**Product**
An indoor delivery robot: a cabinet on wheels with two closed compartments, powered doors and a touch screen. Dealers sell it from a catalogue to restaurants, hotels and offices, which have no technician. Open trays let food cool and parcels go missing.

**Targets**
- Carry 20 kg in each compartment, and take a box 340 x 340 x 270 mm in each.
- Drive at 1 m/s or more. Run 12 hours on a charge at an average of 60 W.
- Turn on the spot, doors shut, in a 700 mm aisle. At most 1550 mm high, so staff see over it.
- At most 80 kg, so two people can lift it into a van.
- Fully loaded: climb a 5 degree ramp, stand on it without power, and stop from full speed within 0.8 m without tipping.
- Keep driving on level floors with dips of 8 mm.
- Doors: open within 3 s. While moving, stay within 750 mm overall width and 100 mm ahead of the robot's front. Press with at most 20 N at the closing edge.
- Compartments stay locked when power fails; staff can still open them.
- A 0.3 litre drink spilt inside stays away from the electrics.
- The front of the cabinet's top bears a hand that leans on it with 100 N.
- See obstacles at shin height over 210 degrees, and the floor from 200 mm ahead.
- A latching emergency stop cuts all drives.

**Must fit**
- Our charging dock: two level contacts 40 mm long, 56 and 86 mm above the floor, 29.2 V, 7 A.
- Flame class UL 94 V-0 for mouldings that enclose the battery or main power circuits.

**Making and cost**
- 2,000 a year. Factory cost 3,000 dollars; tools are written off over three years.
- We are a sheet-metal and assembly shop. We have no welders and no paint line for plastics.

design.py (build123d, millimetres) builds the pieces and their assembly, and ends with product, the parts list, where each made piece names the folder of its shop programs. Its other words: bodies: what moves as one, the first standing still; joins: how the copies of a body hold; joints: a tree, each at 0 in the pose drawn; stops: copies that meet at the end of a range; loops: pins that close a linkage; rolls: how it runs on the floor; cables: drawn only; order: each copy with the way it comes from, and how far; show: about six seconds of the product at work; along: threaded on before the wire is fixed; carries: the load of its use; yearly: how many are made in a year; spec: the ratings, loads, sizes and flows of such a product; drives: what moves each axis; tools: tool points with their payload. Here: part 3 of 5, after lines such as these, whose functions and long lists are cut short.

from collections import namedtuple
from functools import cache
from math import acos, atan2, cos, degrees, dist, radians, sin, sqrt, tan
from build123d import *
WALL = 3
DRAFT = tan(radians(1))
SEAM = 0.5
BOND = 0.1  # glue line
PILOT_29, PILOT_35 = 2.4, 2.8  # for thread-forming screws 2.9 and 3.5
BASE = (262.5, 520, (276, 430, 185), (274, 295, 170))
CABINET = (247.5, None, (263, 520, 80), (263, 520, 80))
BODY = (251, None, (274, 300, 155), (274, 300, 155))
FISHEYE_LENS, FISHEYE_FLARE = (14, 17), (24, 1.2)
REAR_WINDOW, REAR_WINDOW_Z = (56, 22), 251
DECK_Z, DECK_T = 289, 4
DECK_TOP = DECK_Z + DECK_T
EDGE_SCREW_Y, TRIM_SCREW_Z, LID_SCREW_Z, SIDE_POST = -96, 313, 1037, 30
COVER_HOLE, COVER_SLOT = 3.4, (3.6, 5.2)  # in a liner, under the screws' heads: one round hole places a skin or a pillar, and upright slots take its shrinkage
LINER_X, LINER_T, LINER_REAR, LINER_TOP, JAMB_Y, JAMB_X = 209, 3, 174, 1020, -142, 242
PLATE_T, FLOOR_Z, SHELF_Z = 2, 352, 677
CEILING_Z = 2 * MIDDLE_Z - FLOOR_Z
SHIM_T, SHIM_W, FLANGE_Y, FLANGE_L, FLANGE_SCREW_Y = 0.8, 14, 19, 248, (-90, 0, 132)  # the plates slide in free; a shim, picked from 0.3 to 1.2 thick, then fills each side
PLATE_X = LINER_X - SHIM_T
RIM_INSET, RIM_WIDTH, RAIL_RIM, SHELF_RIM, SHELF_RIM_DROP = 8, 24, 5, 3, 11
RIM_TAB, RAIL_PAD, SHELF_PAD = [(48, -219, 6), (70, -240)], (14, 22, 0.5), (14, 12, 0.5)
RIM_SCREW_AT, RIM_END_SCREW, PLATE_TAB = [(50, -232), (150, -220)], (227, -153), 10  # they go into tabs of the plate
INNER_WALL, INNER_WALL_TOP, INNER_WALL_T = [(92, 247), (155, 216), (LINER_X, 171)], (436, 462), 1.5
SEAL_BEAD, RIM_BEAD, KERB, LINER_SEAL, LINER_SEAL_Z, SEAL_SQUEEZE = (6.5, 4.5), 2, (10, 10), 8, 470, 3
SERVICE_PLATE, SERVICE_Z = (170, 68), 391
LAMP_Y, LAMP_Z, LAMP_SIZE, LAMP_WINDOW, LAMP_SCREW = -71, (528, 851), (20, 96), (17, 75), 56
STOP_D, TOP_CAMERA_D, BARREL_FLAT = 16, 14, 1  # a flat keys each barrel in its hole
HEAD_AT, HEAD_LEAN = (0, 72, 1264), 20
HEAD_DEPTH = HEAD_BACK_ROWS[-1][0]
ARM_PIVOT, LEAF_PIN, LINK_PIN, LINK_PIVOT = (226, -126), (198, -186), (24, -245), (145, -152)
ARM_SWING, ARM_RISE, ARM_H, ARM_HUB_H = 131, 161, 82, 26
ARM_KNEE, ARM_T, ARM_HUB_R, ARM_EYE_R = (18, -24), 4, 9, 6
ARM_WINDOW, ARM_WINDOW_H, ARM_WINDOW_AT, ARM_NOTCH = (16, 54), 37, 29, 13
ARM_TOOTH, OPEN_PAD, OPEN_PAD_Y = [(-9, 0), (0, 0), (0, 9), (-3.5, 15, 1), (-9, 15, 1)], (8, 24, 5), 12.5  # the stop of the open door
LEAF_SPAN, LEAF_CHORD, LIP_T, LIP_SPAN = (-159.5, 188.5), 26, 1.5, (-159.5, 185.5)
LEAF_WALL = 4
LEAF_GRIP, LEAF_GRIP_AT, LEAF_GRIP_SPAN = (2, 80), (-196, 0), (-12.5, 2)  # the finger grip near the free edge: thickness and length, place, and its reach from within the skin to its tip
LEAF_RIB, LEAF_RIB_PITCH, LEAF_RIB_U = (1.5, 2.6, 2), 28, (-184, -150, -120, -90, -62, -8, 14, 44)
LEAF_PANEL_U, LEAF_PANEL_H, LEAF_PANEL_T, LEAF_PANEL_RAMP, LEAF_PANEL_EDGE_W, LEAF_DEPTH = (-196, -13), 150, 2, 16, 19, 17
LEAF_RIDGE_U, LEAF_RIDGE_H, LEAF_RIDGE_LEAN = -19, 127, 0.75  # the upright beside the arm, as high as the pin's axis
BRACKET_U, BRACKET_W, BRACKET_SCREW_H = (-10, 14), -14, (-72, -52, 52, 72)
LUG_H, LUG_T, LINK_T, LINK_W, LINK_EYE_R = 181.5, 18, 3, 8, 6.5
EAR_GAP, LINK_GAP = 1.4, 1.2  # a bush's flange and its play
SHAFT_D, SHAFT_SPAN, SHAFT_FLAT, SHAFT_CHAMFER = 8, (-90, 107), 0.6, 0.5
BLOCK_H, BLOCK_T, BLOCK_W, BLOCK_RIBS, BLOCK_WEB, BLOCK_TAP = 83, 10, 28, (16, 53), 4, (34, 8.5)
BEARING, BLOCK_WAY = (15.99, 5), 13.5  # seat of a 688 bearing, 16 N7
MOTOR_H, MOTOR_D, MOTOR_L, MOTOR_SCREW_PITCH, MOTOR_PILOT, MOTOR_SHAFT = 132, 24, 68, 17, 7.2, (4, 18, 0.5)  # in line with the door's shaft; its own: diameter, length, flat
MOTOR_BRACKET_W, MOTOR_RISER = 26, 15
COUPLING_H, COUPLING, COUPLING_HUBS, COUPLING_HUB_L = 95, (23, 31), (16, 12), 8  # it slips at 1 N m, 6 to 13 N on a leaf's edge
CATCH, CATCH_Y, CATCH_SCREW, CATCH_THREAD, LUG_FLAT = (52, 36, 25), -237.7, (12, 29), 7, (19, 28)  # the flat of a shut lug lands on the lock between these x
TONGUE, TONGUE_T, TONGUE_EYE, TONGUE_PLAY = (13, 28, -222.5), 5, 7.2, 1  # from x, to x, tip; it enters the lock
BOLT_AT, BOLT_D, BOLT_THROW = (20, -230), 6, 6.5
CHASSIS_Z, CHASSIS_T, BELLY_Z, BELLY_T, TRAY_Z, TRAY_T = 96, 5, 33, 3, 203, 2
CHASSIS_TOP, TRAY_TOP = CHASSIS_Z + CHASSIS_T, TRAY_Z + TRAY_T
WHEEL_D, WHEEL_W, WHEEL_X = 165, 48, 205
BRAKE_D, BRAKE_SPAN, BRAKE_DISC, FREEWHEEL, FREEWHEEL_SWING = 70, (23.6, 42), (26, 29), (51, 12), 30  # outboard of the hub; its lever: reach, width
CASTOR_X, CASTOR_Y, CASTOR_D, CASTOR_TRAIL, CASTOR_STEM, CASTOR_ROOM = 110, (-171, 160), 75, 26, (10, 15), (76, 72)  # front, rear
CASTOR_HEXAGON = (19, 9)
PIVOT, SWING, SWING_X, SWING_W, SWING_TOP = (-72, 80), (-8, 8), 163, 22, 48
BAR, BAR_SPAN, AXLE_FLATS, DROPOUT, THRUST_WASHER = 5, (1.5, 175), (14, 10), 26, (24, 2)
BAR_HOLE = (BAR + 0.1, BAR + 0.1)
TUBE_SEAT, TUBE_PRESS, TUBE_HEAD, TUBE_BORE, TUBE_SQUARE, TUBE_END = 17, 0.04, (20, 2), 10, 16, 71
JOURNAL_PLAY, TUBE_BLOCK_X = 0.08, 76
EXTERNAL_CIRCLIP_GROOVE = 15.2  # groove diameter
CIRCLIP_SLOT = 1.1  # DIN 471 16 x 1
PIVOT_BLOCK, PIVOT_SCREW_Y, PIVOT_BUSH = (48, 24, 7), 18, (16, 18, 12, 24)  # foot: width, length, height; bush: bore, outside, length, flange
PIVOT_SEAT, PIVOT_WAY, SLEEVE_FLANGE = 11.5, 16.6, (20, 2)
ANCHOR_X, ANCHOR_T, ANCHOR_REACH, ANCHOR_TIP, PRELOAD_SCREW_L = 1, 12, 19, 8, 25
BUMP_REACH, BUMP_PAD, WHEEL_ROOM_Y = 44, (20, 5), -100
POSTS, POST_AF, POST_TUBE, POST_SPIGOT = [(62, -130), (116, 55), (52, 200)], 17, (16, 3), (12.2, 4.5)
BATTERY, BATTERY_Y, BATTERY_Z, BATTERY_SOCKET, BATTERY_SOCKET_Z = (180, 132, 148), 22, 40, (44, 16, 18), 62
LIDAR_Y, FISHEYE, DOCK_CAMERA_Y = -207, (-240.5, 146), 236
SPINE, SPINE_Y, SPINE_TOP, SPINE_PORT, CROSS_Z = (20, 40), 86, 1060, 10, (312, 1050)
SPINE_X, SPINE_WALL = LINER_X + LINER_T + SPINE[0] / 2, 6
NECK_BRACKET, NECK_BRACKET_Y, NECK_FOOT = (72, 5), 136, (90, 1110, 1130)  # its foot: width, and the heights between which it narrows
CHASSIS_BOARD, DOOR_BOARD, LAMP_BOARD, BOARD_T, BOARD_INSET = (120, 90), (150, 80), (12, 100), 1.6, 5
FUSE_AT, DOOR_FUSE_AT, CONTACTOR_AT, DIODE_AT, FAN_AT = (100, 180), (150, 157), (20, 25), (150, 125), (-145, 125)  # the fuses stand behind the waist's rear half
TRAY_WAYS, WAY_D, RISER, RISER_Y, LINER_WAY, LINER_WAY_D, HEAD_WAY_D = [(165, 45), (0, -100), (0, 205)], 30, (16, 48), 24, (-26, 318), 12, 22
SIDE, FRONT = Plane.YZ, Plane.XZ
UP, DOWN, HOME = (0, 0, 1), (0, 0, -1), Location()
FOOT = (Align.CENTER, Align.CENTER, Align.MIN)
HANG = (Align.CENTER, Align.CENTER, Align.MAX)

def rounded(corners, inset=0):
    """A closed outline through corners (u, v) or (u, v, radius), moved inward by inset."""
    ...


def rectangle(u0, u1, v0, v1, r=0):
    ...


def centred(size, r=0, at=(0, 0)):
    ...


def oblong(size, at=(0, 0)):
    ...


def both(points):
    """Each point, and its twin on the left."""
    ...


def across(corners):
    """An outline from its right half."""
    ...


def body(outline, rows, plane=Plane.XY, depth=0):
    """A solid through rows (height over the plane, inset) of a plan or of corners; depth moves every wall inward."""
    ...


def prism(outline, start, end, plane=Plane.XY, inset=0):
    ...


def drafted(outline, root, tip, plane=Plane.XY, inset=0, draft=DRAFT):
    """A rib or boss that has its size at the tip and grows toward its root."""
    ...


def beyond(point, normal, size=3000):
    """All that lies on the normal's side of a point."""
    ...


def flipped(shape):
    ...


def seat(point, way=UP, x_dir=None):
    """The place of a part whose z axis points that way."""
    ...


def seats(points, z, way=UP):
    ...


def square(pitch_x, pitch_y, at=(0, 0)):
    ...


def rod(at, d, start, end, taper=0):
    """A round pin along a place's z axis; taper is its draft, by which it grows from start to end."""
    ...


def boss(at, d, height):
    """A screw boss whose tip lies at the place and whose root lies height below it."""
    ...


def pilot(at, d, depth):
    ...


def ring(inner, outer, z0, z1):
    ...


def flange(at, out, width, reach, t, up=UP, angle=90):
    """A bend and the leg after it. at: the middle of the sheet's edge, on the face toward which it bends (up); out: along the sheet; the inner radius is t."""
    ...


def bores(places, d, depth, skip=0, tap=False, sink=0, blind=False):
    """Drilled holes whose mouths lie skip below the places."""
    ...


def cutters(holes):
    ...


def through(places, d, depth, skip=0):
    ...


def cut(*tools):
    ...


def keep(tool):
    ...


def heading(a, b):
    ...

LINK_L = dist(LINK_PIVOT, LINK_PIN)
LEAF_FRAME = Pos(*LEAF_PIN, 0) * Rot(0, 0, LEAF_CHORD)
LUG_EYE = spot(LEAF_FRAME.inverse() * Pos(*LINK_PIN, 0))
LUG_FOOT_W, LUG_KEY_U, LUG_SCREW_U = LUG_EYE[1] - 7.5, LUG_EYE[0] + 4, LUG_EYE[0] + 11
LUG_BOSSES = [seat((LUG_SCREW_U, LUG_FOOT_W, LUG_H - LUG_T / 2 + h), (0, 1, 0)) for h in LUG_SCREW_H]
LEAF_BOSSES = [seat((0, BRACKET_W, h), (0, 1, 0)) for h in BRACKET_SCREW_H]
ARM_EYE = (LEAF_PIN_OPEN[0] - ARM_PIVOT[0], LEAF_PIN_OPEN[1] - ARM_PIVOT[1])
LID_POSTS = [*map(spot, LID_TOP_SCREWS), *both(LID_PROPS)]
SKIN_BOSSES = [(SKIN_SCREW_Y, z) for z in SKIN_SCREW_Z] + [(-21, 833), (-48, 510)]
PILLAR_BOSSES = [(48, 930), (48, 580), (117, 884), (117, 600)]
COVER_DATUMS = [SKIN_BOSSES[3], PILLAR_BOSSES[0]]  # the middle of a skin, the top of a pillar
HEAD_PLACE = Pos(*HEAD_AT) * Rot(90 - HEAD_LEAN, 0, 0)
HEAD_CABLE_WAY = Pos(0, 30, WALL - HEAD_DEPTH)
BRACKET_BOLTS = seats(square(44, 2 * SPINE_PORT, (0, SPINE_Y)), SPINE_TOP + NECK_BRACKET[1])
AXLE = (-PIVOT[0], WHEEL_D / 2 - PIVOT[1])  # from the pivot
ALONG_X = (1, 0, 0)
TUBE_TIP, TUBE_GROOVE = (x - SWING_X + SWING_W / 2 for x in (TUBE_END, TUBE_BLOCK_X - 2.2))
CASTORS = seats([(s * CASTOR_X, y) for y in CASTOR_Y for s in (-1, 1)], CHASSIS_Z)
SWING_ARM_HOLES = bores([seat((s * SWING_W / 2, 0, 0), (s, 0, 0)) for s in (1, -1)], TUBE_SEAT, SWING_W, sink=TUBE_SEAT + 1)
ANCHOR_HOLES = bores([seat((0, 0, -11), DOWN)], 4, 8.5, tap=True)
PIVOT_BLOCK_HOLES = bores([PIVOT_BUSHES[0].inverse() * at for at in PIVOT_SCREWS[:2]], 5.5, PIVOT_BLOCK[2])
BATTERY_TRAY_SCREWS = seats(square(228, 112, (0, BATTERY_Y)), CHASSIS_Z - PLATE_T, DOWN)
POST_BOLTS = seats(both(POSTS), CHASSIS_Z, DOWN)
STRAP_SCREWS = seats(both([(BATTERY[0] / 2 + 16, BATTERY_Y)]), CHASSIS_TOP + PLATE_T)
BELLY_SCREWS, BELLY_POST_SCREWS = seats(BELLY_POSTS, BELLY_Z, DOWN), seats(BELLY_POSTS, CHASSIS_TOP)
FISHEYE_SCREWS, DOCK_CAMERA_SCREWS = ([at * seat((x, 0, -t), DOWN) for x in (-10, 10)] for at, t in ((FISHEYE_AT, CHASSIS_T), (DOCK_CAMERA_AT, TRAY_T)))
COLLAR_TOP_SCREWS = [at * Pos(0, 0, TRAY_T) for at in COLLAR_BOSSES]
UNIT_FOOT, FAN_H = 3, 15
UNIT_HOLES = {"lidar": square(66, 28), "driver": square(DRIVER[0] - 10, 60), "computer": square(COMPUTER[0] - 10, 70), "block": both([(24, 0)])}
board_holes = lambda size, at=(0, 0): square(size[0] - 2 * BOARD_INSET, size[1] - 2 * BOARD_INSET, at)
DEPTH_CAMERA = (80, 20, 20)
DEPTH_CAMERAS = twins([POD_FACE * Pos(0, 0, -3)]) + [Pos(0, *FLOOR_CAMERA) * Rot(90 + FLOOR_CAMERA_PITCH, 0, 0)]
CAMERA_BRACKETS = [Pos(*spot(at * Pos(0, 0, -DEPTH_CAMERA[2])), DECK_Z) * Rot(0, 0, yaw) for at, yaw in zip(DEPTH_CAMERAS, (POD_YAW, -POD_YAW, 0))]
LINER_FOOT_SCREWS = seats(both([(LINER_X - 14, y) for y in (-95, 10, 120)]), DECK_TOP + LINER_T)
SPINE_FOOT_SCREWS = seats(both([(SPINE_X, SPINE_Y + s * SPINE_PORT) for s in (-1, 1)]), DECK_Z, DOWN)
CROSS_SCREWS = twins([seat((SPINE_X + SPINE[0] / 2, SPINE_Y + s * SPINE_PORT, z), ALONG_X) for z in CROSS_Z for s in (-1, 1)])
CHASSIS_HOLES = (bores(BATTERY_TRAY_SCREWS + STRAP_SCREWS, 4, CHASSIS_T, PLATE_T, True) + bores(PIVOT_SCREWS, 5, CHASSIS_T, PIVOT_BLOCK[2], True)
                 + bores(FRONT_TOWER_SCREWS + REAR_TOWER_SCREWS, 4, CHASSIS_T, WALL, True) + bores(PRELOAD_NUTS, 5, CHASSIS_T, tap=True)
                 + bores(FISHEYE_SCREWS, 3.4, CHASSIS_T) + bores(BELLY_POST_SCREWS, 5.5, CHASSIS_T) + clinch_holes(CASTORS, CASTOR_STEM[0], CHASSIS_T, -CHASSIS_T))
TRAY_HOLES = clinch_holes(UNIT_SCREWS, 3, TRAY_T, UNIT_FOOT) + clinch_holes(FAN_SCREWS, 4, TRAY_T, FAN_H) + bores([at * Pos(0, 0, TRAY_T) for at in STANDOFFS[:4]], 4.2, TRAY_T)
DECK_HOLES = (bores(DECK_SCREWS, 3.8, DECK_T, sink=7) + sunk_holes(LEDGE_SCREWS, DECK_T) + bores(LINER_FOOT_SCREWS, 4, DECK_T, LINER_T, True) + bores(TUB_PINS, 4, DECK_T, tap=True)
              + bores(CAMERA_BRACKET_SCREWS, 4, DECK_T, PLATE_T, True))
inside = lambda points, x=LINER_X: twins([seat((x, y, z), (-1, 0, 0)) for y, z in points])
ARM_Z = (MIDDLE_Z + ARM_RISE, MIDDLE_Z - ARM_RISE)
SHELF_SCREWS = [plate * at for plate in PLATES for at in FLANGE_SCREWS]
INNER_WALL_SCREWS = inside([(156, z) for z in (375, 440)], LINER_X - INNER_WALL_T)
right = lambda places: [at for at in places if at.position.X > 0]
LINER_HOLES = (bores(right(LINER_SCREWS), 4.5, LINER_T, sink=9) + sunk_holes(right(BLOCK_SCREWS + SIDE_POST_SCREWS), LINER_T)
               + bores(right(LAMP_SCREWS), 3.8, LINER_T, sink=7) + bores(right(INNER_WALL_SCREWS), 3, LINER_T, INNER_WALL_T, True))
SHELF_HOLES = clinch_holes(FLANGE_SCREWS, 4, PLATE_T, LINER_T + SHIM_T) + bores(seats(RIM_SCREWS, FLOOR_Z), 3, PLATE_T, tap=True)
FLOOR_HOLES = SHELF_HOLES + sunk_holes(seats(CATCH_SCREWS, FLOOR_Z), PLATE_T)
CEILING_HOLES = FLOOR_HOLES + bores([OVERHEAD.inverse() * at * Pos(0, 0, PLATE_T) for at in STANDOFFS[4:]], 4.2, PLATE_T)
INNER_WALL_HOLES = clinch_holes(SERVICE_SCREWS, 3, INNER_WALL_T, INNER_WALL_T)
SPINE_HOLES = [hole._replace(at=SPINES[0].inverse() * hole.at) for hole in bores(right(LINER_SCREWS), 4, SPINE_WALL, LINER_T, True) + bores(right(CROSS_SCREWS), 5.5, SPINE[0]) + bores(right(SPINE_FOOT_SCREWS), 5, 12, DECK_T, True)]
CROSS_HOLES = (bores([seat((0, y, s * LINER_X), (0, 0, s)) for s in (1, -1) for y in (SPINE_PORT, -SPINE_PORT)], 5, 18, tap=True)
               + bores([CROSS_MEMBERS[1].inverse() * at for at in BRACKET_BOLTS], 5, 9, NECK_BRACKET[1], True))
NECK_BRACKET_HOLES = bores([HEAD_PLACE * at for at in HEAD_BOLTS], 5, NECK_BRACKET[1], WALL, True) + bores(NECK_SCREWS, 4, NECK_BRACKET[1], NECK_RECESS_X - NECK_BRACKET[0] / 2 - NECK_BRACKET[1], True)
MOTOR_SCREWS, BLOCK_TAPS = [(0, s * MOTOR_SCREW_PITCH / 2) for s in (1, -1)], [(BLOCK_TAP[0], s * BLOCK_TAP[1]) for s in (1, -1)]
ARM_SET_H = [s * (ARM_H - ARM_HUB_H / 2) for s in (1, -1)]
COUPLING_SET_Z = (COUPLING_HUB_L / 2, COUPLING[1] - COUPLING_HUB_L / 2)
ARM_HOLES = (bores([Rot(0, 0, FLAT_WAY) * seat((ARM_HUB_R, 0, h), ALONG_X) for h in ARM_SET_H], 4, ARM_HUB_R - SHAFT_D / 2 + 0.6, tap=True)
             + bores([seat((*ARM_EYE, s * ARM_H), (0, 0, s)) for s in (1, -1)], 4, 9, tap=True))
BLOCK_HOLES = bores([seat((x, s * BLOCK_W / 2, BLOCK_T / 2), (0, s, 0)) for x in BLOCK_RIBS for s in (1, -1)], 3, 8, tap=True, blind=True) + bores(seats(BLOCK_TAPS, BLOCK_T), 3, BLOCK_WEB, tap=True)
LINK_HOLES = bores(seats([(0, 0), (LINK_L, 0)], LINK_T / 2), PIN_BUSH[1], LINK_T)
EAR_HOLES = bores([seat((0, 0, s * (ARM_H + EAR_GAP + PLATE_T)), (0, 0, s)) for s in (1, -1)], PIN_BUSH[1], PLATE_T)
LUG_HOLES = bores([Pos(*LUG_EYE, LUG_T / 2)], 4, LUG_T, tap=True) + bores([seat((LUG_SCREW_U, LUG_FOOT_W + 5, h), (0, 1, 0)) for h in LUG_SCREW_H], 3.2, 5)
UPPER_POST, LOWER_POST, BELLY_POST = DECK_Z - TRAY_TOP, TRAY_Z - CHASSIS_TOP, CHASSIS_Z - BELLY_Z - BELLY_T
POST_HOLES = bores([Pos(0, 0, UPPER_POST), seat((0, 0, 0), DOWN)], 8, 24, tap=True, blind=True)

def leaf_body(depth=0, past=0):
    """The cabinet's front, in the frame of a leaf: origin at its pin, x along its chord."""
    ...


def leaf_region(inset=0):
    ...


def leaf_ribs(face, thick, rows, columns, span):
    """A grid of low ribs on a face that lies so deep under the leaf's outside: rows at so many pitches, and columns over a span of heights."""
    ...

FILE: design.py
def leaf_panel_plan(inset=0):
    return drafted(rectangle(*LEAF_PANEL_U, -LEAF_PANEL_H, LEAF_PANEL_H, 4), 40, -LEAF_PANEL_EDGE_W - 5, FRONT, inset, DRAFT * 0.6)


def make_leaf(side=1):
    with BuildPart() as leaf:
        add(leaf_body())
        cut(leaf_body(LEAF_WALL, 1))
        keep(leaf_region())
        seat_room = prism(rectangle(*LEAF_PANEL_U, -LEAF_PANEL_H, LEAF_PANEL_H), -60, 60, FRONT, -0.9)  # the ribs' ends locate the panel
        add([part for rib in leaf_ribs(LEAF_WALL, LEAF_RIB[0], range(-5, 7), LEAF_RIB_U, (LEAF_SPAN[0] + 3, 170)) for part in (rib - seat_room).solids()])
        add([boss(at, 7, 20) & leaf_body(1.5) for at in LEAF_BOSSES] + [boss(at, 6.6, 20) & leaf_body(1.5) for at in LUG_BOSSES])
        add(drafted(centred((2, 2 * BRACKET_SCREW_H[-1])), 20 - BRACKET_W, 1 - BRACKET_W, FRONT, draft=DRAFT * 0.6) & leaf_body(1.5))  # ties the bosses
        add(drafted(centred((1.8, LUG_T), at=(LUG_KEY_U, LUG_H - LUG_T / 2)), 20 - LUG_FOOT_W, -LUG_FOOT_W - 1.5, FRONT, draft=DRAFT / 2) & leaf_body(1.5))
        root, tip = LEAF_GRIP_SPAN
        add(body(centred(LEAF_GRIP, 0.9, LEAF_GRIP_AT), [(root, (root - tip) * DRAFT), (tip - 0.4, 0), (tip, 0.4)], FRONT))  # to open the leaf by hand
        cut([pilot(at, PILOT_35, 15.5) for at in LEAF_BOSSES], [pilot(at, PILOT_29, 12.5) for at in LUG_BOSSES])
        if side < 0:
            mirror(about=Plane.YZ, mode=Mode.REPLACE)
    return leaf.part


def leaf_panel_body(depth=0):
    """A shallow tray that follows the leaf's curve and runs out in ramps, with a ridge along the hinge."""
    end, crest = LEAF_PANEL_H + 4, LEAF_PANEL_H - LEAF_PANEL_RAMP
    (length, r, _), low, high = CABINET[2], LEAF_WALL - 1 - depth * 1.2, LEAF_DEPTH - depth
    room = Solid.revolve(Face(Wire.make_polygon([(0, 0, -end), (r - low, 0, -end), (r - high, 0, -crest), (r - high, 0, crest), (r - low, 0, end), (0, 0, end)])), 360, Axis.Z)
    tray = leaf_panel_plan(depth * 1.2) - LEAF_FRAME.inverse() * Pos(0, r - length, 0) * room - beyond((0, LEAF_PANEL_EDGE_W - depth, 0), (0, 1, 0))
    outline = lambda drop: rectangle(LEAF_RIDGE_U - drop * LEAF_RIDGE_LEAN + depth * 1.25, 0, depth - LEAF_RIDGE_H - drop * DRAFT, LEAF_RIDGE_H + drop * DRAFT - depth)
    ridge = Solid.make_loft([FRONT.offset(drop).location * rounded(outline(drop)) for drop in (depth, 30)], ruled=True)
    return tray + (ridge & leaf_panel_plan(depth * 1.2))


def make_leaf_panel():
    crest, hollow = LEAF_PANEL_H - LEAF_PANEL_RAMP - 1, leaf_panel_body(LEAF_PANEL_T)
    with BuildPart() as panel:
        add(leaf_panel_body())
        keep(leaf_body(LEAF_WALL + BOND))
        cut(hollow)
        ribs = leaf_ribs(LEAF_DEPTH, LEAF_RIB[0] - 0.3, range(-4, 5), LEAF_RIB_U[1:5], (-crest, crest))
        add([(rib & prism(rectangle(LEAF_RIB_U[1] - 20, LEAF_RIDGE_U - 7, -200, 200), -60, 60, FRONT)) - hollow for rib in ribs])
    return panel.part


def make_lip():
    with BuildPart() as lip:
        with BuildSketch():
            RectangleRounded(LIP_T, 7, 0.4)
        extrude(amount=(LIP_SPAN[1] - LIP_SPAN[0]) / 2, both=True)
    return lip.part


# ---------------------------------------------------------------- chassis

def make_chassis_plate(drilled=True):
    with BuildPart() as plate:
        add(prism(BASE, CHASSIS_Z, CHASSIS_TOP, inset=24))
        add(prism(BASE, CHASSIS_Z, CHASSIS_TOP, inset=17.5) & beyond((0, WHEEL_ROOM_Y + 10, 0), (0, -1, 0)))  # backs the front skirt against knocks
        arm = SWING_X - SWING_W / 2
        wheel_room = prism([(134, -36, 6), (arm - 2, -42, 4), (arm - 2, WHEEL_ROOM_Y, 2), (300, WHEEL_ROOM_Y), (300, 92), (150, 92, 8), (134, 30, 8)], 90, 110)
        cut(wheel_room, flipped(wheel_room), prism(centred((BATTERY[0] + 4, BATTERY[1] + 4), 4, (0, BATTERY_Y)), 90, 110))
        root = FISHEYE[0] + 2 * CHASSIS_T
        cut(prism(rectangle(-26, 26, -300, root), 90, 110))
        add(flange((0, root, CHASSIS_TOP), (0, -1, 0), 36, FISHEYE[1] + 14 - CHASSIS_TOP - CHASSIS_T, CHASSIS_T))
        cut(through(seats(both(POSTS), CHASSIS_TOP), POST_SPIGOT[0] + 0.3, CHASSIS_T), through([Pos(*TRAY_WAYS[2], CHASSIS_TOP)], WAY_D, CHASSIS_T))
        if drilled:
            cut(cutters(CHASSIS_HOLES))
    return plate.part


def make_belly_plate():
    """With it off, the battery and its plug, the wheels, the castors and the cabinet's six bolts are reached from below."""
    with BuildPart() as plate:
        add(prism(BASE, BELLY_Z, BELLY_Z + BELLY_T, inset=13))
        add(prism(BASE, BELLY_Z, BELLY_Z + BELLY_T, inset=6) & beyond((0, 40, 0), (0, 1, 0)))
        cut([prism(rectangle(s * 172, s * 300, -82, 82, 6), 20, 40) for s in (1, -1)])
        cut([rod(at, 2 * CASTOR_ROOM[k // 2], 0, -CHASSIS_Z) for k, at in enumerate(CASTORS)], through(BELLY_SCREWS, 5.5, BELLY_T))
        cut([at * Rot(0, 0, turn) * prism(rectangle(-55, 55, -100, 0), -CHASSIS_Z, 0) for at, turn in zip(CASTORS, (-23, 23))])
    return plate.part


def hat(width, z, rise, brim):
    """A sheet under or over the battery: its web at height z, two walls that rise or fall so far, and a brim on each."""
    t, way = PLATE_T, 1 if rise > 0 else -1
    half = BATTERY[0] / 2
    solids = [prism(centred((2 * half, width), at=(0, BATTERY_Y)), z, z - way * t)]
    for s in (1, -1):
        solids.append(flange((s * half, BATTERY_Y, z), (s, 0, 0), width, abs(rise) - 3 * t, t, (0, 0, way)))
        solids.append(flange((s * (half + 2 * t), BATTERY_Y, z + rise - way * 2 * t), (0, 0, way), width, brim, t, (s, 0, 0)))
    return solids

def make_battery_tray():
    floor = BELLY_Z + BELLY_T + PLATE_T
    with BuildPart() as tray:
        add(hat(BATTERY[1] - 4, floor, CHASSIS_Z - floor, 34))
        cut(through(BATTERY_TRAY_SCREWS, 4.5, PLATE_T), through(POST_BOLTS[2:4], 19, PLATE_T, -PLATE_T))
    return tray.part


def make_battery_strap():
    top = BATTERY_Z + BATTERY[2]
    with BuildPart() as strap:
        add(hat(30, top, CHASSIS_TOP - top, 20))
        cut(through(STRAP_SCREWS, 4.5, PLATE_T))
    return strap.part


def lower_post_rim():
    """Radius and height along the post; its spigot stands in the chassis plate."""
    r, length = POST_SPIGOT[0] / 2, POST_SPIGOT[1]
    return [(r - 0.5, -length), (r, 0.5 - length), (r, 0), (POST_TUBE[0] / 2, 0), (POST_TUBE[0] / 2, LOWER_POST)]


def make_lower_post():
    bore = POST_TUBE[0] / 2 - POST_TUBE[1]
    with BuildPart() as post:
        with BuildSketch(FRONT):
            Polygon((bore, -POST_SPIGOT[1]), *lower_post_rim(), (bore, LOWER_POST), align=None)
        revolve(axis=Axis.Z)
    return post.part


def make_upper_post():
    with BuildPart() as post:
        with BuildSketch():
            RegularPolygon(POST_AF / 2, 6, major_radius=False)
        extrude(amount=UPPER_POST)
        cut(cutters(POST_HOLES))
    return post.part


def make_tray(drilled=True):
    with BuildPart() as tray:
        add(prism(BASE, TRAY_Z, TRAY_TOP, inset=17.5))
        root = DOCK_CAMERA_Y - 2 * TRAY_T
        cut(prism(rectangle(-22, 22, root, 300), 200, 210))
        add(flange((0, root, TRAY_TOP), (0, 1, 0), 36, REAR_WINDOW_Z + 12 - TRAY_TOP - TRAY_T, TRAY_T))
        for points, d in ((both(POSTS), 9), ([(0, LIDAR_Y)], 52), ([FAN_AT], 56), (both(TRAY_WAYS[:1]) + TRAY_WAYS[1:], WAY_D)):
            cut(through(seats(points, TRAY_TOP), d, TRAY_T))
        cut(through(COLLAR_TOP_SCREWS, 4, TRAY_T), through(DOCK_CAMERA_SCREWS, 3.4, TRAY_T))
        if drilled:
            cut(cutters(TRAY_HOLES))
    return tray.part


def make_deck(drilled=True):
    """The roof of the electronics: cables pass it only at its sides, through grommets."""
    with BuildPart() as deck:
        add(prism(BASE, DECK_Z, DECK_TOP, inset=20))
        cut([prism(oblong(RISER, (s * SPINE_X, RISER_Y)), 280, 300) for s in (1, -1)])
        cut(through(seats(both(POSTS), DECK_TOP), 9, DECK_T), through(SPINE_FOOT_SCREWS, 5.5, DECK_T))
        if drilled:
            cut(cutters(DECK_HOLES))
    return deck.part


def make_camera_bracket(k=0):
    """Hangs depth camera k under the deck."""
    back = CAMERA_BRACKETS[k].inverse() * DEPTH_CAMERAS[k] * Pos(0, 0, -DEPTH_CAMERA[2])
    view, t = Plane(back).z_dir, PLATE_T
    root = (2 * t + view.Z * (-2 * t - back.position.Z)) / -view.Y
    with BuildPart() as bracket:
        add(prism(rectangle(-32, 32, root, 28), -t, 0))
        add(flange((0, root, -t), (0, -1, 0), 64, round((-back.position.Z - 2 * t) / -view.Y) + 9, t, DOWN, degrees(acos(view.Z))))
        cut(through(seats(both([(20, 20)]), 0), 4.5, t), through([back * Pos(x, 0, 0) for x in (-25, 25)], 3.4, t), through([back], 10, t))
    return bracket.part


# ---------------------------------------------------------------- suspension

def swing_arm_outline():
    """From the pivot: a toe under the chassis plate, a nose over it, and the tail for the axle. Toe and nose lie flat on their pads at the ends of the swing."""
    faces = (CHASSIS_Z - BUMP_PAD[1] - PIVOT[1], CHASSIS_TOP + BUMP_PAD[1] - PIVOT[1])
    toe, nose = (lambda u, v=v, a=radians(a): v / cos(a) - u * tan(a) for v, a in zip(faces, SWING))
    root, end = WHEEL_ROOM_Y - PIVOT[0] + 6, -BUMP_REACH - 12
    return [(end, toe(end), 2), (root, toe(root), 4), (root, nose(root), 4), (end, nose(end), 2), (end, SWING_TOP, 4), (-4, SWING_TOP, 20), (20, 16, 12),
            (AXLE[0] + 14, 16, 8), (AXLE[0] + 14, -10, 6), (AXLE[0] - 16, -10, 30), (0, -16, 60), (end, -6, 3)]


# Pockets in both faces, with slanting ribs between them
SWING_POCKETS = [[(-52, 44), (-11, 44), (-19, 33.5), (-52, 38)], [(-6, 43), (17, 11), (0, 14, 14), (-17, 10), (-17, 28)],
                 [(12, 7), (22, 11.5, 6), (59, 11.5), (59, -5.5), (8.5, -11.5), (14, -2, 10)], [(-58, -1.5, 1.5), (-12, 5.5), (-14, -1, 10), (-9.5, -10.5)]]
# Size and place of the slot for the axle, which leaves it downward for service
AXLE_SLOT = ((AXLE_FLATS[1] + 0.1, DROPOUT), (AXLE[0], AXLE[1] + (AXLE_FLATS[0] - DROPOUT) / 2))


def make_swing_arm(machined=True):
    half, draft = SWING_W / 2, 2 * DRAFT
    waisted = lambda grow: [(-half, half * draft * grow), (0, 0), (half, half * draft * grow)]
    size, at = AXLE_SLOT
    with BuildPart() as arm:
        add(body(swing_arm_outline(), waisted(1), SIDE))
        for s in (1, -1):
            cut([drafted([(*corner, 2)[:3] for corner in pocket], s * (half + 1), s * 2, SIDE, 0.3, draft * 1.5) for pocket in SWING_POCKETS])
            cut(rod(seat((0, 0, 0), (s, 0, 0)), TUBE_SEAT - 1.5, 0, half + 1, draft))
        cut(prism(centred(size, at=at), -half - 1, half + 1, SIDE) if machined else body(centred(size, 1, at), waisted(-1), SIDE, 0.5))
        if machined:
            cut(cutters(SWING_ARM_HOLES))
    return arm.part


def pivot_tube_rim():
    """Radius and height along the tube: its journal, the seat that is pressed into the swing arm, and its head."""
    journal, press, head = (PIVOT_BUSH[0] - JOURNAL_PLAY) / 2, (TUBE_SEAT + TUBE_PRESS) / 2, TUBE_HEAD[0] / 2
    return [(journal - 0.6, TUBE_TIP), (journal, TUBE_TIP + 0.6), (journal, 0.2), (press, 1.2), (press, SWING_W), (head, SWING_W), (head, SWING_W + TUBE_HEAD[1])]


def make_pivot_tube():
    """Carries the swing arm in two bushes. The torsion bar runs inside it, and is keyed in its head. The seat's plain end centres it in the arm, and its knurl carries the torque."""
    top, bore = SWING_W + TUBE_HEAD[1], TUBE_BORE / 2
    with BuildPart() as tube:
        with BuildSketch(FRONT):
            Polygon((0, top - TUBE_SQUARE + 0.6 * bore), (bore, top - TUBE_SQUARE), (bore, TUBE_TIP + 0.5), (bore + 0.5, TUBE_TIP), *pivot_tube_rim(), (0, top), align=None)
        revolve(axis=Axis.Z)  # the knurl's teeth are left out
        cut(ring(EXTERNAL_CIRCLIP_GROOVE, TUBE_HEAD[0], TUBE_GROOVE, TUBE_GROOVE + CIRCLIP_SLOT), prism(centred(BAR_HOLE), 0, top + 1))
    return tube.part


def pivot_block_outline():
    floor, half = PIVOT[1] - CHASSIS_Z, PIVOT_BLOCK[0] / 2
    foot = floor + PIVOT_BLOCK[2]
    side = [(floor, half, 0.5), (foot, half, 1), (foot, 12.5, 0.5), (12.5, 12.5, 8)]
    return side + [(u, -v, r) for u, v, r in side[::-1]]


def make_pivot_block():
    with BuildPart() as block:
        add(prism(pivot_block_outline(), -PIVOT_BLOCK[1], 0))
        cut(rod(HOME, PIVOT_WAY, 1, -PIVOT_BLOCK[1] - 1), cutters(bores([HOME], PIVOT_BUSH[1], PIVOT_SEAT - 0.6, sink=PIVOT_BUSH[1] + 1)))
        cut(cutters(PIVOT_BLOCK_HOLES))
    return block.part


def make_sleeve():
    """The bar's journal. Its flange is caught between the anchor lever and the bush."""
    with BuildPart() as sleeve:
        add([rod(HOME, PIVOT_BUSH[0] - JOURNAL_PLAY, 0, -PIVOT_BUSH[2]), rod(HOME, SLEEVE_FLANGE[0], 0, SLEEVE_FLANGE[1])])
        cut(prism(centred(BAR_HOLE), -PIVOT_BUSH[2] - 1, SLEEVE_FLANGE[1] + 1))
    return sleeve.part


def make_torsion_bar():
    """0.84 N m a degree. The preload screw turns it by 14 degrees: 2.3 take up the play in its squares, and the rest gives 10 N m. Over the swing it bears 3 to 17 N m, 640 MPa at most."""
    # drawn untwisted
    with BuildPart() as bar:
        Box(BAR, BAR, BAR_SPAN[1] - BAR_SPAN[0], align=FOOT)
    return bar.part


def make_anchor(machined=True):
    with BuildPart() as anchor:
        top = [(-11, 11, 6), (7, 11, 6), (12, ANCHOR_TIP, 6), (ANCHOR_REACH + 5, ANCHOR_TIP, 2)]
        add(prism(top + [(y, -z, r) for y, z, r in top[::-1]], -ANCHOR_T / 2, ANCHOR_T / 2, SIDE))
        if machined:
            cut(prism(centred(BAR_HOLE), -ANCHOR_T, ANCHOR_T, SIDE), cutters(ANCHOR_HOLES))
    return anchor.part


# ---------------------------------------------------------------- cabinet frame

def spine_voids():
    return [centred((SPINE[0] - 2 * SPINE_WALL, 11), 1.5)] + [centred((14, 3.5), 1, (0, s * 15.75)) for s in (1, -1)]


def spine_section(start, end):
    """The 20 x 40 extrusion, with its two screw ports."""
    ports = [rod(Pos(0, s * SPINE_PORT, 0), 4.2, start - 1, end + 1) for s in (1, -1)]
    return prism(centred(SPINE, 1.5), start, end) - [prism(void, start - 1, end + 1) for void in spine_voids()] - ports


def make_spine():
    with BuildPart() as spine:
        add(spine_section(DECK_TOP, SPINE_TOP))
        cut(cutters(SPINE_HOLES))
    return spine.part


def make_cross_member():
    with BuildPart() as member:
        add(spine_section(-LINER_X, LINER_X))
        cut(cutters(CROSS_HOLES))
    return member.part


def make_liner(side=1, drilled=True):
    t, outer = LINER_T, LINER_X + LINER_T
    front, foot, top = JAMB_Y + 2 * t, DECK_TOP + 2 * t, LINER_TOP
    with BuildPart() as liner:
        tab = lambda y, half, z: [(y + half, top), (y + half, z, 4), (y - half, z, 4), (y - half, top)]
        add(prism([(front, foot), (138, foot), (LINER_REAR, FLOOR_Z - 6), (LINER_REAR, top, 4), *tab(SPINE_Y, 24, SPINE_TOP), *tab(EDGE_SCREW_Y, 10, LID_SCREW_Z + 8), (front, top)], LINER_X, outer, SIDE))
        add(flange((LINER_X, 8, foot), DOWN, 248, 22, t, (-1, 0, 0)))
        gap = ARM_H + 1
        for z0, z1 in ((FLOOR_Z + 6, ARM_Z[1] - gap), (ARM_Z[1] + gap, ARM_Z[0] - gap), (ARM_Z[0] + gap, CEILING_Z - 6)):
            add(flange((outer, front, (z0 + z1) / 2), (0, -1, 0), z1 - z0, JAMB_X - outer - t, t, ALONG_X))
        cut([prism(rectangle(JAMB_Y - 5, ARM_PIVOT[1] + 8, z - gap, z + gap), LINER_X - 1, outer + 1, SIDE) for z in ARM_Z])
        cut([prism(oblong(LAMP_SIZE, (LAMP_Y, z)), LINER_X - 1, outer + 1, SIDE, -0.3) for z in LAMP_Z])
        cut(through(right(LINER_FOOT_SCREWS), 4.5, t), through(right(CROSS_SCREWS), 5.5, t, SPINE[0]), through(right(SHELF_SCREWS), 4.5, t))
        cut(through(inside([LINER_WAY])[:1], LINER_WAY_D, t))
        cut(through(right(inside(COVER_DATUMS)), COVER_HOLE, t), [prism(oblong(COVER_SLOT, at), LINER_X - 1, outer + 1, SIDE) for at in SKIN_BOSSES + PILLAR_BOSSES if at not in COVER_DATUMS])
        if drilled:
            cut(cutters(LINER_HOLES))
        if side < 0:
            mirror(about=Plane.YZ, mode=Mode.REPLACE)
    return liner.part


def inner_wall_outline(front=100):
    return across([(x, y, 2 * INNER_WALL_T) for x, y in INNER_WALL] + [(LINER_X, front)])


def shelf_sheet(deep=True):
    """A plate with a flange down each side, at the height of the floor. A deep one reaches the back panel; the other runs under the inner wall."""
    t, z0 = PLATE_T, FLOOR_Z - PLATE_T
    plate = prism(CABINET, z0, FLOOR_Z, inset=RIM_INSET + RIM_WIDTH + 1.2) - beyond((0, 110, 0), (0, 1, 0)) - prism(across(RIM_TAB), z0 - 1, FLOOR_Z + 1, inset=-1.5)
    plate += prism(BODY, z0, FLOOR_Z, inset=0.8) & beyond((0, 100, 0), (0, 1, 0)) if deep else prism(inner_wall_outline(), z0, FLOOR_Z)
    plate &= prism(centred((2 * PLATE_X, 700)), z0, FLOOR_Z)
    half, (x, y) = PLATE_TAB / 2, RIM_END_SCREW
    tabs = [rectangle(u - half, u + half, v - half, v + 30, 2) for u, v in both(RIM_SCREW_AT)] + [rectangle(s * (x - 40), s * (x + half), y - half, y + half, 2) for s in (1, -1)]
    plate += [prism(tab, z0, FLOOR_Z) for tab in tabs]
    plate -= [prism(rectangle(s * (PLATE_X - 2 * t), s * 260, FLANGE_Y - FLANGE_L / 2 - 3, FLANGE_Y + FLANGE_L / 2 + 3), z0 - 1, FLOOR_Z + 1) for s in (1, -1)]
    plate += [flange((s * (PLATE_X - 2 * t), FLANGE_Y, z0), (s, 0, 0), FLANGE_L, 18, t, DOWN) for s in (1, -1)]
    return plate


def make_plate_shim():
    with BuildPart() as shim:
        with BuildSketch():
            with Locations((FLANGE_Y, 0)):
                Rectangle(FLANGE_L, SHIM_W)
            with Locations([(y, 0) for y in FLANGE_SCREW_Y]):
                Circle(3, mode=Mode.SUBTRACT)
        extrude(amount=SHIM_T)
    return shim.part


def make_floor(drilled=True):
    with BuildPart() as floor:
        add(shelf_sheet(deep=False))
        if drilled:
            cut(cutters(FLOOR_HOLES))
    return floor.part


def make_shelf(drilled=True):
    with BuildPart() as shelf:
        add(shelf_sheet())
        if drilled:
            cut(cutters(SHELF_HOLES))
    return shelf.part


def make_ceiling(drilled=True):
    with BuildPart() as ceiling:
        add(shelf_sheet())
        cut(through(seats(LID_POSTS, FLOOR_Z), 4.5, PLATE_T))
        if drilled:
            cut(cutters(CEILING_HOLES))
    return ceiling.part


def make_inner_wall(drilled=True):
    outline = inner_wall_outline()
    with BuildPart() as wall:
        add(prism(outline, FLOOR_Z + SEAM, INNER_WALL_TOP[1]))
        cut(prism(outline, FLOOR_Z, INNER_WALL_TOP[1] + 1, inset=INNER_WALL_T), beyond((0, 147, 0), (0, -1, 0)))
        cut(prism(across([(INNER_WALL[0][0], INNER_WALL_TOP[0]), (LINER_X - 4, INNER_WALL_TOP[1]), (LINER_X - 4, 500)]), -300, 0, FRONT))
        ledge = flange((0, INNER_WALL[0][1], INNER_WALL_TOP[0]), UP, 2 * INNER_WALL[0][0] - 24, 30, INNER_WALL_T, (0, 1, 0))
        add(ledge & prism(BODY, FLOOR_Z, SHELF_Z, inset=WALL + 1.8))  # closes the gap to the tub
        cut(prism(centred((SERVICE_PLATE[0] - 36, SERVICE_PLATE[1] - 20), 5, (0, SERVICE_Z)), -300, -200, FRONT), through(INNER_WALL_SCREWS, 3.4, INNER_WALL_T))
        if drilled:
            cut(cutters(INNER_WALL_HOLES))
    return wall.part


def sealant(outline):
    """A cove round an outline, over the plate's bend reliefs and on to the rim; and the filled joint between rim and plate, with a bead over the tabs. At the height of the floor."""
    low, top = FLOOR_Z - PLATE_T, FLOOR_Z + SEAL_BEAD[1]
    inside_rim = lambda depth: prism(CABINET, low, top, inset=RIM_INSET + RIM_WIDTH + depth) - prism(across(RIM_TAB), low - 1, top + 1, inset=-0.4 - depth)
    front = lambda z: prism(rectangle(-LINER_X, LINER_X, -300, JAMB_Y - SEAM), low, z)
    cove = prism(outline, FLOOR_Z, top) - body(outline, [(FLOOR_Z, SEAL_BEAD[0]), (top, INNER_WALL_T + 0.5)])
    return cove + front(FLOOR_Z) + (front(FLOOR_Z + RIM_BEAD) - inside_rim(RIM_BEAD)) - (front(top) - inside_rim(0)) - shelf_sheet()


def make_floor_seal():
    """It makes the floor a tray that is wiped out from the front."""
    with BuildPart() as seal:
        add(sealant(inner_wall_outline(-280)))
        cut(make_inner_wall(drilled=False))
    return seal.part


def make_shelf_seal():
    """With the kerb, it makes the shelf a tray that holds half a litre, and runs over only at the front."""
    with BuildPart() as seal:
        add(sealant(rectangle(-LINER_X, LINER_X, -280, 280)))
        cut(beyond((0, 0, 0), (0, 1, 0)) - prism(BODY, FLOOR_Z - 5, FLOOR_Z + 10, inset=KERB[0] - SEAL_SQUEEZE))
    return seal.part


def make_kerb():
    """Stands on the shelf's rear edge, and presses on the back panel."""
    with BuildPart() as kerb:
        add(prism(BODY, SHELF_Z, SHELF_Z + KERB[1], inset=-SEAL_SQUEEZE))
        cut(prism(BODY, SHELF_Z - 1, SHELF_Z + KERB[1] + 1, inset=KERB[0] - SEAL_SQUEEZE))
        keep(prism(rectangle(-LINER_X, LINER_X, 0, 300), SHELF_Z, SHELF_Z + KERB[1]))
    return kerb.part


def make_liner_seal():
    """Carries a liner's rear edge on to the back panel."""
    half = (LINER_TOP - LINER_SEAL_Z) / 2
    with BuildPart() as seal:
        add(prism(rectangle(LINER_X, LINER_X + LINER_SEAL, LINER_REAR - LINER_SEAL, 200), -half, half))
        keep(prism(BODY, -half, half, inset=-SEAL_SQUEEZE))
        cut(prism(rectangle(0, LINER_X + LINER_T, 0, LINER_REAR), -half - 1, half + 1))
    return seal.part


def make_service_plate():
    with BuildPart() as plate:
        with BuildSketch():
            RectangleRounded(*SERVICE_PLATE, 3)
            with GridLocations(SERVICE_PLATE[0] - 16, SERVICE_PLATE[1] - 16, 2, 2):
                Circle(1.7, mode=Mode.SUBTRACT)
            with GridLocations(34, 1, 3, 1):
                SlotOverall(44, 2, rotation=90, mode=Mode.SUBTRACT)
        extrude(amount=INNER_WALL_T)
    return plate.part


def lamp_room():
    return drafted(oblong(LAMP_SIZE), -3, LINER_T - 1.5, inset=2.2)


def make_lamp_lens():
    with BuildPart() as lens:
        add(prism(oblong((LAMP_SIZE[0] + 3, 2 * LAMP_SCREW + 14)), -2.5, 0))
        add(body(oblong(LAMP_SIZE), [(0, 0), (LINER_T + 0.2, 0.2)]))
        add(body(centred(LAMP_WINDOW, 4), [(LINER_T, 0), (LINER_T + 1.4, 1.5)]))
        bosses = seats([(0, s * LAMP_SCREW) for s in (1, -1)], 0)
        add([rod(at, 7, -1, -10, -DRAFT) for at in bosses])
        cut(lamp_room(), [pilot(at, PILOT_35 + 0.1, 11) for at in bosses])
    return lens.part


def make_neck_bracket(drilled=True):
    (width, t), y, (foot, low, high) = NECK_BRACKET, NECK_BRACKET_Y, NECK_FOOT
    back, half = (HEAD_PLACE * Pos(0, 0, -HEAD_DEPTH)).position, width / 2 - t
    knee = back.Z + (y - back.Y) / tan(radians(HEAD_LEAN)) - 2 * t * tan(radians(HEAD_LEAN / 2))
    with BuildPart() as bracket:
        add(prism(rectangle(-foot / 2, foot / 2, SPINE_Y - SPINE[1] / 2, y - t), SPINE_TOP, SPINE_TOP + t))
        add(flange((0, y - t, SPINE_TOP + t), (0, 1, 0), foot, knee - SPINE_TOP - 2 * t, t))
        keep(prism(across([(foot / 2, SPINE_TOP - 1), (foot / 2, low), (half, high), (half, knee + 1)]), -200, 0, FRONT))
        add(flange((0, y + t, knee), UP, 2 * half, 72, t, (0, 1, 0), HEAD_LEAN))
        add([flange((s * half, y + t, 1213), (s, 0, 0), 22, 60, t, (0, 1, 0)) for s in (1, -1)])
        cut(through(BRACKET_BOLTS, 5.5, t), through([HEAD_PLACE * HEAD_CABLE_WAY], HEAD_WAY_D, t, WALL))
        if drilled:
            cut(cutters(NECK_BRACKET_HOLES))
    return bracket.part


# ---------------------------------------------------------------- door drives

def arm_section():
    """The door arm's extrusion: a hub with the tooth that stops the open door, a cranked web that reaches round the side skin's edge, and an eye."""
    with BuildSketch() as profile:
        with BuildLine():
            FilletPolyline((0, 0), ARM_KNEE, ARM_EYE, radius=5)
        trace(line_width=ARM_T)
        Circle(ARM_HUB_R)
        add(Face(rounded(ARM_TOOTH)))
        with Locations(ARM_EYE):
            Circle(ARM_EYE_R)
            Circle(1.65, mode=Mode.SUBTRACT)
        Circle(SHAFT_D / 2 - 0.2, mode=Mode.SUBTRACT)
    return profile.sketch

ARM_WEB = Pos(*ARM_KNEE, 0) * Rot(0, 0, heading(ARM_KNEE, ARM_EYE))  # x along the web


def make_door_arm():
    with BuildPart() as arm:
        extrude(arm_section(), amount=ARM_H, both=True)
        cut([ARM_WEB * prism(oblong(ARM_WINDOW, (ARM_WINDOW_AT, s * ARM_WINDOW_H)), -4, 4, FRONT) for s in (1, -1)])
        cut(ARM_WEB * prism(rectangle(-20, ARM_NOTCH, ARM_HUB_H - ARM_H, ARM_H - ARM_HUB_H), -50, 5, FRONT))
        cut(rod(HOME, SHAFT_D, -ARM_H - 1, ARM_H + 1), cutters(ARM_HOLES))
    return arm.part


def shaft_flats():
    return [(h, 8) for h in ARM_SET_H] + [(COUPLING_H + COUPLING_SET_Z[0], 6)]


def make_door_shaft():
    with BuildPart() as shaft:
        add(rod(HOME, SHAFT_D, *SHAFT_SPAN))
        chamfer(shaft.edges().filter_by(GeomType.CIRCLE), SHAFT_CHAMFER)
        cut([prism(rectangle(SHAFT_D / 2 - SHAFT_FLAT, SHAFT_D, -5, 5), h - width / 2, h + width / 2) for h, width in shaft_flats()])
    return shaft.part


def block_plate():
    return [(-11, -11, 10.9), (6, -11, 3), (9, -BLOCK_W / 2, 1), (BLOCK_RIBS[1] + 3.5, -BLOCK_W / 2, 1), (BLOCK_RIBS[1] + 3.5, BLOCK_W / 2, 1), (9, BLOCK_W / 2, 1), (6, 11, 3), (-11, 11, 10.9)]


def block_pocket(top):
    return prism(rectangle(BLOCK_RIBS[0] + 3.5, BLOCK_RIBS[1] - 3.5, -20, 20), -30, top)


def make_bearing_block(machined=True):
    with BuildPart() as block:
        add(prism(block_plate(), 0, BLOCK_T))
        cut(block_pocket(BLOCK_T - BLOCK_WEB))
        cut(rod(HOME, BEARING[0] - (0 if machined else 0.4), -1, BEARING[1]), rod(HOME, BLOCK_WAY, 0, BLOCK_T + 1))
        if machined:
            cut(cutters(BLOCK_HOLES))
    return block.part


def make_motor_bracket():
    """Stands on the bearing block, and holds the motor over the coupling. Its foot is screwed tight last, when the coupling has centred the motor."""
    t, width, top = PLATE_T, MOTOR_BRACKET_W, MOTOR_H - BLOCK_H
    with BuildPart() as bracket:
        add(prism(rectangle(MOTOR_RISER + 2 * t, BLOCK_TAP[0] + 7, -width / 2, width / 2), BLOCK_T, BLOCK_T + t))
        add(flange((MOTOR_RISER + 2 * t, 0, BLOCK_T + t), (-1, 0, 0), width, top - BLOCK_T - 4 * t, t))
        add(flange((MOTOR_RISER, 0, top - 2 * t), UP, width, MOTOR_RISER + 9, t, (-1, 0, 0)))
        cut(through(seats(BLOCK_TAPS, BLOCK_T + t), 3.8, t), through(seats(MOTOR_SCREWS, top), 3.4, t), through([Pos(0, 0, top)], MOTOR_PILOT, t))
    return bracket.part


def make_link(drilled=True):
    with BuildPart() as link:
        with BuildSketch():
            with Locations((LINK_L / 2, 0)):
                Rectangle(LINK_L, LINK_W)
            with Locations((0, 0), (LINK_L, 0)):
                Circle(LINK_EYE_R)
        extrude(amount=LINK_T / 2, both=True)
        if drilled:
            cut(cutters(LINK_HOLES))
    return link.part


def lug_outline():
    u, w = LUG_EYE
    with BuildSketch() as outline:
        with Locations(LUG_EYE):
            Circle(7)
        add(Face(rounded(rectangle(u - 2, LUG_SCREW_U + 4.5, LUG_FOOT_W, LUG_FOOT_W + 5, 0.8))))
        add(LEAF_FRAME.inverse() * Face(rounded(rectangle(*LUG_FLAT, LINK_PIN[1], CATCH_Y - 0.05, 0.8))))
        with Locations((LUG_KEY_U, LUG_FOOT_W)):
            Rectangle(2, 3.4, mode=Mode.SUBTRACT)
    return outline.sketch


def lug_tongue(start, end):
    x0, x1, tip = TONGUE
    return LEAF_FRAME.inverse() * prism([(LUG_FLAT[0], LINK_PIN[1]), (x1, LINK_PIN[1]), (x1, tip, 5), (x0, tip, 6), (x0, CATCH_Y + 3, 6)], start, end)


LUG_BOLT_EYE = LEAF_FRAME.inverse() * Pos(*BOLT_AT, 0)


def make_lug(drilled=True):
    """Carries the link's pin on the leaf. Its flat is the stop of the shut leaf, and the lock's bolt passes through its tongue."""
    with BuildPart() as lug:
        extrude(lug_outline(), amount=LUG_T / 2, both=True)
        add(lug_tongue(-TONGUE_T / 2, TONGUE_T / 2))
        cut(rod(LUG_BOLT_EYE, TONGUE_EYE, -LUG_T, LUG_T))
        if drilled:
            cut(cutters(LUG_HOLES))
    return lug.part


def make_leaf_bracket(drilled=True):
    (u0, u1), w, t = BRACKET_U, BRACKET_W, PLATE_T
    ear = ARM_H + EAR_GAP
    with BuildPart() as bracket:
        add(prism(rectangle(u0, u1, t - ear, ear - t), -w - t, -w, FRONT))
        for s in (1, -1):
            add(flange(((u0 + u1) / 2, w + t, s * (ear - t)), (0, 0, s), u1 - u0, 4, t, (0, 1, 0)))
            add(prism([(u0, w + 2 * t + 4), (u1, w + 2 * t + 4), (u1, 8, 10), (u0, 8, 7)], s * ear, s * (ear + t)))
        cut(through(LEAF_BOSSES, 4, t, -t))
        if drilled:
            cut(cutters(EAR_HOLES))
    return bracket.part


def make_board(size, holes=True):
    with BuildPart() as board:
        with BuildSketch():
            Rectangle(*size)
            if holes:
                with Locations(board_holes(size)):
                    Circle(1.6, mode=Mode.SUBTRACT)
        extrude(amount=BOARD_T)
    return board.part


# ---------------------------------------------------------------- bought units, inside

def turned_part(*profiles):
    """A round part from its half sections (radius, height)."""
    with BuildPart() as part:
        for profile in profiles:
            with BuildSketch(FRONT):
                add(Face(rounded(profile)))
            revolve(axis=Axis.Z)
    return part.part


def make_ring(bore, outside, z0, z1):
    return turned_part(rectangle(bore / 2, outside / 2, z0, z1))


def make_bush(bore, outside, length, collar):
    return turned_part([(bore / 2, 1), (collar / 2, 1), (collar / 2, 0), (outside / 2, 0), (outside / 2, 1 - length), (bore / 2, 1 - length)])


HUB_SHOULDER = SWING_X + SWING_W / 2 + THRUST_WASHER[1] - WHEEL_X
AXLE_GRIP, AXLE_STUB = THRUST_WASHER[1] + SWING_W, 39
HUB_BEARINGS, HUB_SLOTS = (-23, 12), 27
HUB_MAGNETS = (116, 122, -12, 12)  # bore, outside, from, to; 30 poles round teeth of 22 turns, drawn as one ring
HUB_BACK_IRON = (HUB_MAGNETS[1], 129, -13, 13)  # the steel ring that is cast into the shell and returns the magnets' flux


def make_hub_axle():
    with BuildPart() as axle:
        add([rod(HOME, 15, HUB_SHOULDER, BRAKE_SPAN[1]), rod(HOME, 10, HUB_SHOULDER - AXLE_STUB, 0)])
        add(rod(HOME, AXLE_FLATS[0], HUB_SHOULDER - AXLE_GRIP + 0.5, 0) & prism(centred((20, AXLE_FLATS[1])), -70, 0))
        cut(rod(HOME, 5.5, -70, BRAKE_SPAN[1] - 4))
    return axle.part


def make_thrust_washer():
    with BuildPart() as washer:
        add(rod(HOME, THRUST_WASHER[0], -THRUST_WASHER[1], 0))
        cut(rod(HOME, AXLE_FLATS[0] + 0.1, -5, 5) & prism(centred((20, AXLE_FLATS[1] + 0.1)), -5, 5))
    return washer.part


def make_hub_stator():
    with BuildPart() as stator:
        add(turned_part([(7.5, -12), (14, -12), (14, -2), (38, -2), (38, -11), (57, -11), (57, 11), (38, 11), (38, 2), (14, 2), (14, 11), (7.5, 11)]))
        with PolarLocations(51, HUB_SLOTS):
            Box(14, 5, 30, mode=Mode.SUBTRACT)
    return stator.part


def make_hub_winding():
    with BuildPart() as winding:
        add([ring(88, 108, s * 13.5 - 2.5, s * 13.5 + 2.5) for s in (1, -1)])
        with PolarLocations(49.5, HUB_SLOTS):
            Box(8, 4.6, 24)
    return winding.part


def make_hub_shell():
    bore, outside, low, high = HUB_BACK_IRON
    inside = [(bore / 2, 19), (bore / 2, high), (outside / 2, high), (outside / 2, low), (bore / 2, low), (bore / 2, -17)]
    return turned_part([(8, 22), (16, 22), (16, 11.5), (20, 11.5), (20, 19), *inside, (66, -17), (66, 22), (60, 23), (18, 23), (18, BRAKE_DISC[1]), (8, BRAKE_DISC[1])])


def make_hub_brake():
    """Fast on the axle. Its springs pinch the hub's disc, and its coil frees it."""
    r, (back, face), (low, high) = BRAKE_D / 2, BRAKE_SPAN, BRAKE_DISC
    return turned_part([(20, back), (r, back), (r, face, 1), (7.5, face), (7.5, high + 0.4), (r - 3, high + 0.4), (r - 3, low - 0.4), (20, low - 0.4)])


def make_freewheel_lever():
    """A cam ring on the brake, with a tab just inside the skirt's lower edge. Pushed to the rear, it latches and holds the brake off without power."""
    (reach, width), z = FREEWHEEL, BRAKE_DISC[1] + 1
    with BuildPart() as lever:
        add(ring(BRAKE_D + 0.1, BRAKE_D + 4, z, z + 5))
        add(prism([(-BRAKE_D / 2 - 1, z + 1), (-reach, z + 1, 3), (-reach, z + 18, 1), (3 - reach, z + 18, 1), (3 - reach, z + 4, 1), (-BRAKE_D / 2 - 1, z + 4)], -width / 2, width / 2, FRONT))
    return lever.part


def make_hub_cover():
    return turned_part([(16, -13.5), (20, -13.5), (20, -18), (61, -18), (61, -17), (66, -17), (66, -22), (22, -22), (20, -28), (13, -28), (13, -23), (16, -23)])


def make_hub_seal():
    return turned_part([(13, -28), (13, -23.5), (10, -23.5), (6.9, -25.4), (6.9, -26.2), (10, -28)])


def make_tyre():
    return turned_part([(66, -WHEEL_W / 2), (WHEEL_D / 2, -WHEEL_W / 2, 10), (WHEEL_D / 2, WHEEL_W / 2, 10), (66, WHEEL_W / 2)])


CASTOR_AXLE = (0, CASTOR_TRAIL, CASTOR_D / 2 - CHASSIS_Z)


def make_castor_stem():
    with BuildPart() as stem:
        flats, height = CASTOR_HEXAGON
        add([make_hexagon(flats, 8, height).moved(Pos(0, 0, -height)), rod(HOME, 40, -height, -14), rod(HOME, CASTOR_STEM[0], CASTOR_STEM[1], -30)])
    return stem.part


def make_castor_fork():
    with BuildPart() as fork:
        add([rod(HOME, 38, -14.1, -20), prism([(-16, -16), (18, -16), (CASTOR_AXLE[1] + 22, -50, 20), (CASTOR_AXLE[1] + 6, -78, 14), (-16, -60, 20)], -9, 9, SIDE)])
        cut(rod(HOME, 10.1, 0, -30.1), rod(seat(CASTOR_AXLE, ALONG_X), 8.1, -10, 10))
    return fork.part


def make_castor_wheels():
    return turned_part([(0, -31), (CASTOR_D / 2, -31, 5), (CASTOR_D / 2, -9.5, 2), (4, -9.5), (4, 9.5), (CASTOR_D / 2, 9.5, 2), (CASTOR_D / 2, 31, 5), (0, 31)])


def make_battery():
    with BuildPart() as battery:
        Box(*BATTERY, align=FOOT)
        fillet(battery.edges(), 4)
        with GridLocations(130, 1, 2, 1):
            Box(20, BATTERY[1] - 12, 2, align=HANG)  # rubber feet, which take up the play under the strap
        with Locations((0, BATTERY[1] / 2, BATTERY_SOCKET_Z - BATTERY_Z)):
            Box(*BATTERY_SOCKET)
    return battery.part


def make_unit(kind, size, fins=0):
    """A boxed unit on a foot plate, with or without cooling fins on top."""
    holes = UNIT_HOLES[kind]
    with BuildPart() as unit:
        Box(2 * max(x for x, _ in holes) + 10, size[1], UNIT_FOOT, align=FOOT)
        Box(*size, align=FOOT)
        if fins:
            with Locations((0, 0, size[2])), GridLocations(size[0] / (fins + 1), 1, fins, 1):
                Box(size[0] / (fins + 1) - 2, size[1], 9, align=HANG, mode=Mode.SUBTRACT)
        cut(through(seats(holes, UNIT_FOOT), 3.4, UNIT_FOOT))
    return unit.part


def make_lidar():
    with BuildPart() as lidar:
        add([make_unit("lidar", (56, 56, 18)), turned_part([(0, 0), (25, 0), (25, -14), (22, -27, 2), (0, -27)])])
    return lidar.part


def make_fan():
    with BuildPart() as fan:
        add(prism(centred((60, 60), 4), 0, 15) - rod(HOME, 57, -1, 16))
        add(rod(HOME, 29, 0, 14))
        with Locations((0, 0, 8)), PolarLocations(21, 7):
            Box(17, 12, 1, rotation=(35, 0, 0))
        cut(through(seats(square(50, 50), 15), 4.3, 15))
    return fan.part


def make_depth_camera():
    with BuildPart() as camera:
        add(prism(oblong(DEPTH_CAMERA[:2]), -DEPTH_CAMERA[2], 0))
        cut([rod(Pos(x, 0, 0), d, 1, -1) for x, d in ((-28, 9), (-12, 11), (10, 7), (26, 10))], [rod(Pos(x, 0, -DEPTH_CAMERA[2]), 3, -1, 6) for x in (-25, 25)])
    return camera.part


def make_board_camera():
    with BuildPart() as camera:
        add([prism(centred((28, 24), 2), 0, 9), rod(HOME, FISHEYE_LENS[0], 9, FISHEYE_LENS[1])])
        cut([rod(Pos(x, 0, 0), 3, -1, 6) for x in (-10, 10)], rod(HOME, 9, 16, 18))
    return camera.part


def make_barrel(d, collar, rise, depth, well):
    """A round unit for a panel hole: its collar, its threaded barrel with a flat, and a well (diameter, depth) for its plunger or lens."""
    with BuildPart() as barrel:
        add(turned_part([(0, rise - well[1]), (well[0] / 2, rise - well[1]), (well[0] / 2, rise), (collar / 2, rise, 0.6), (collar / 2, 0), (d / 2, 0), (d / 2, -depth), (0, -depth)]))
        cut(prism(rectangle(d / 2 - BARREL_FLAT, d, -d, d), -depth - 1, 0))
    return barrel.part
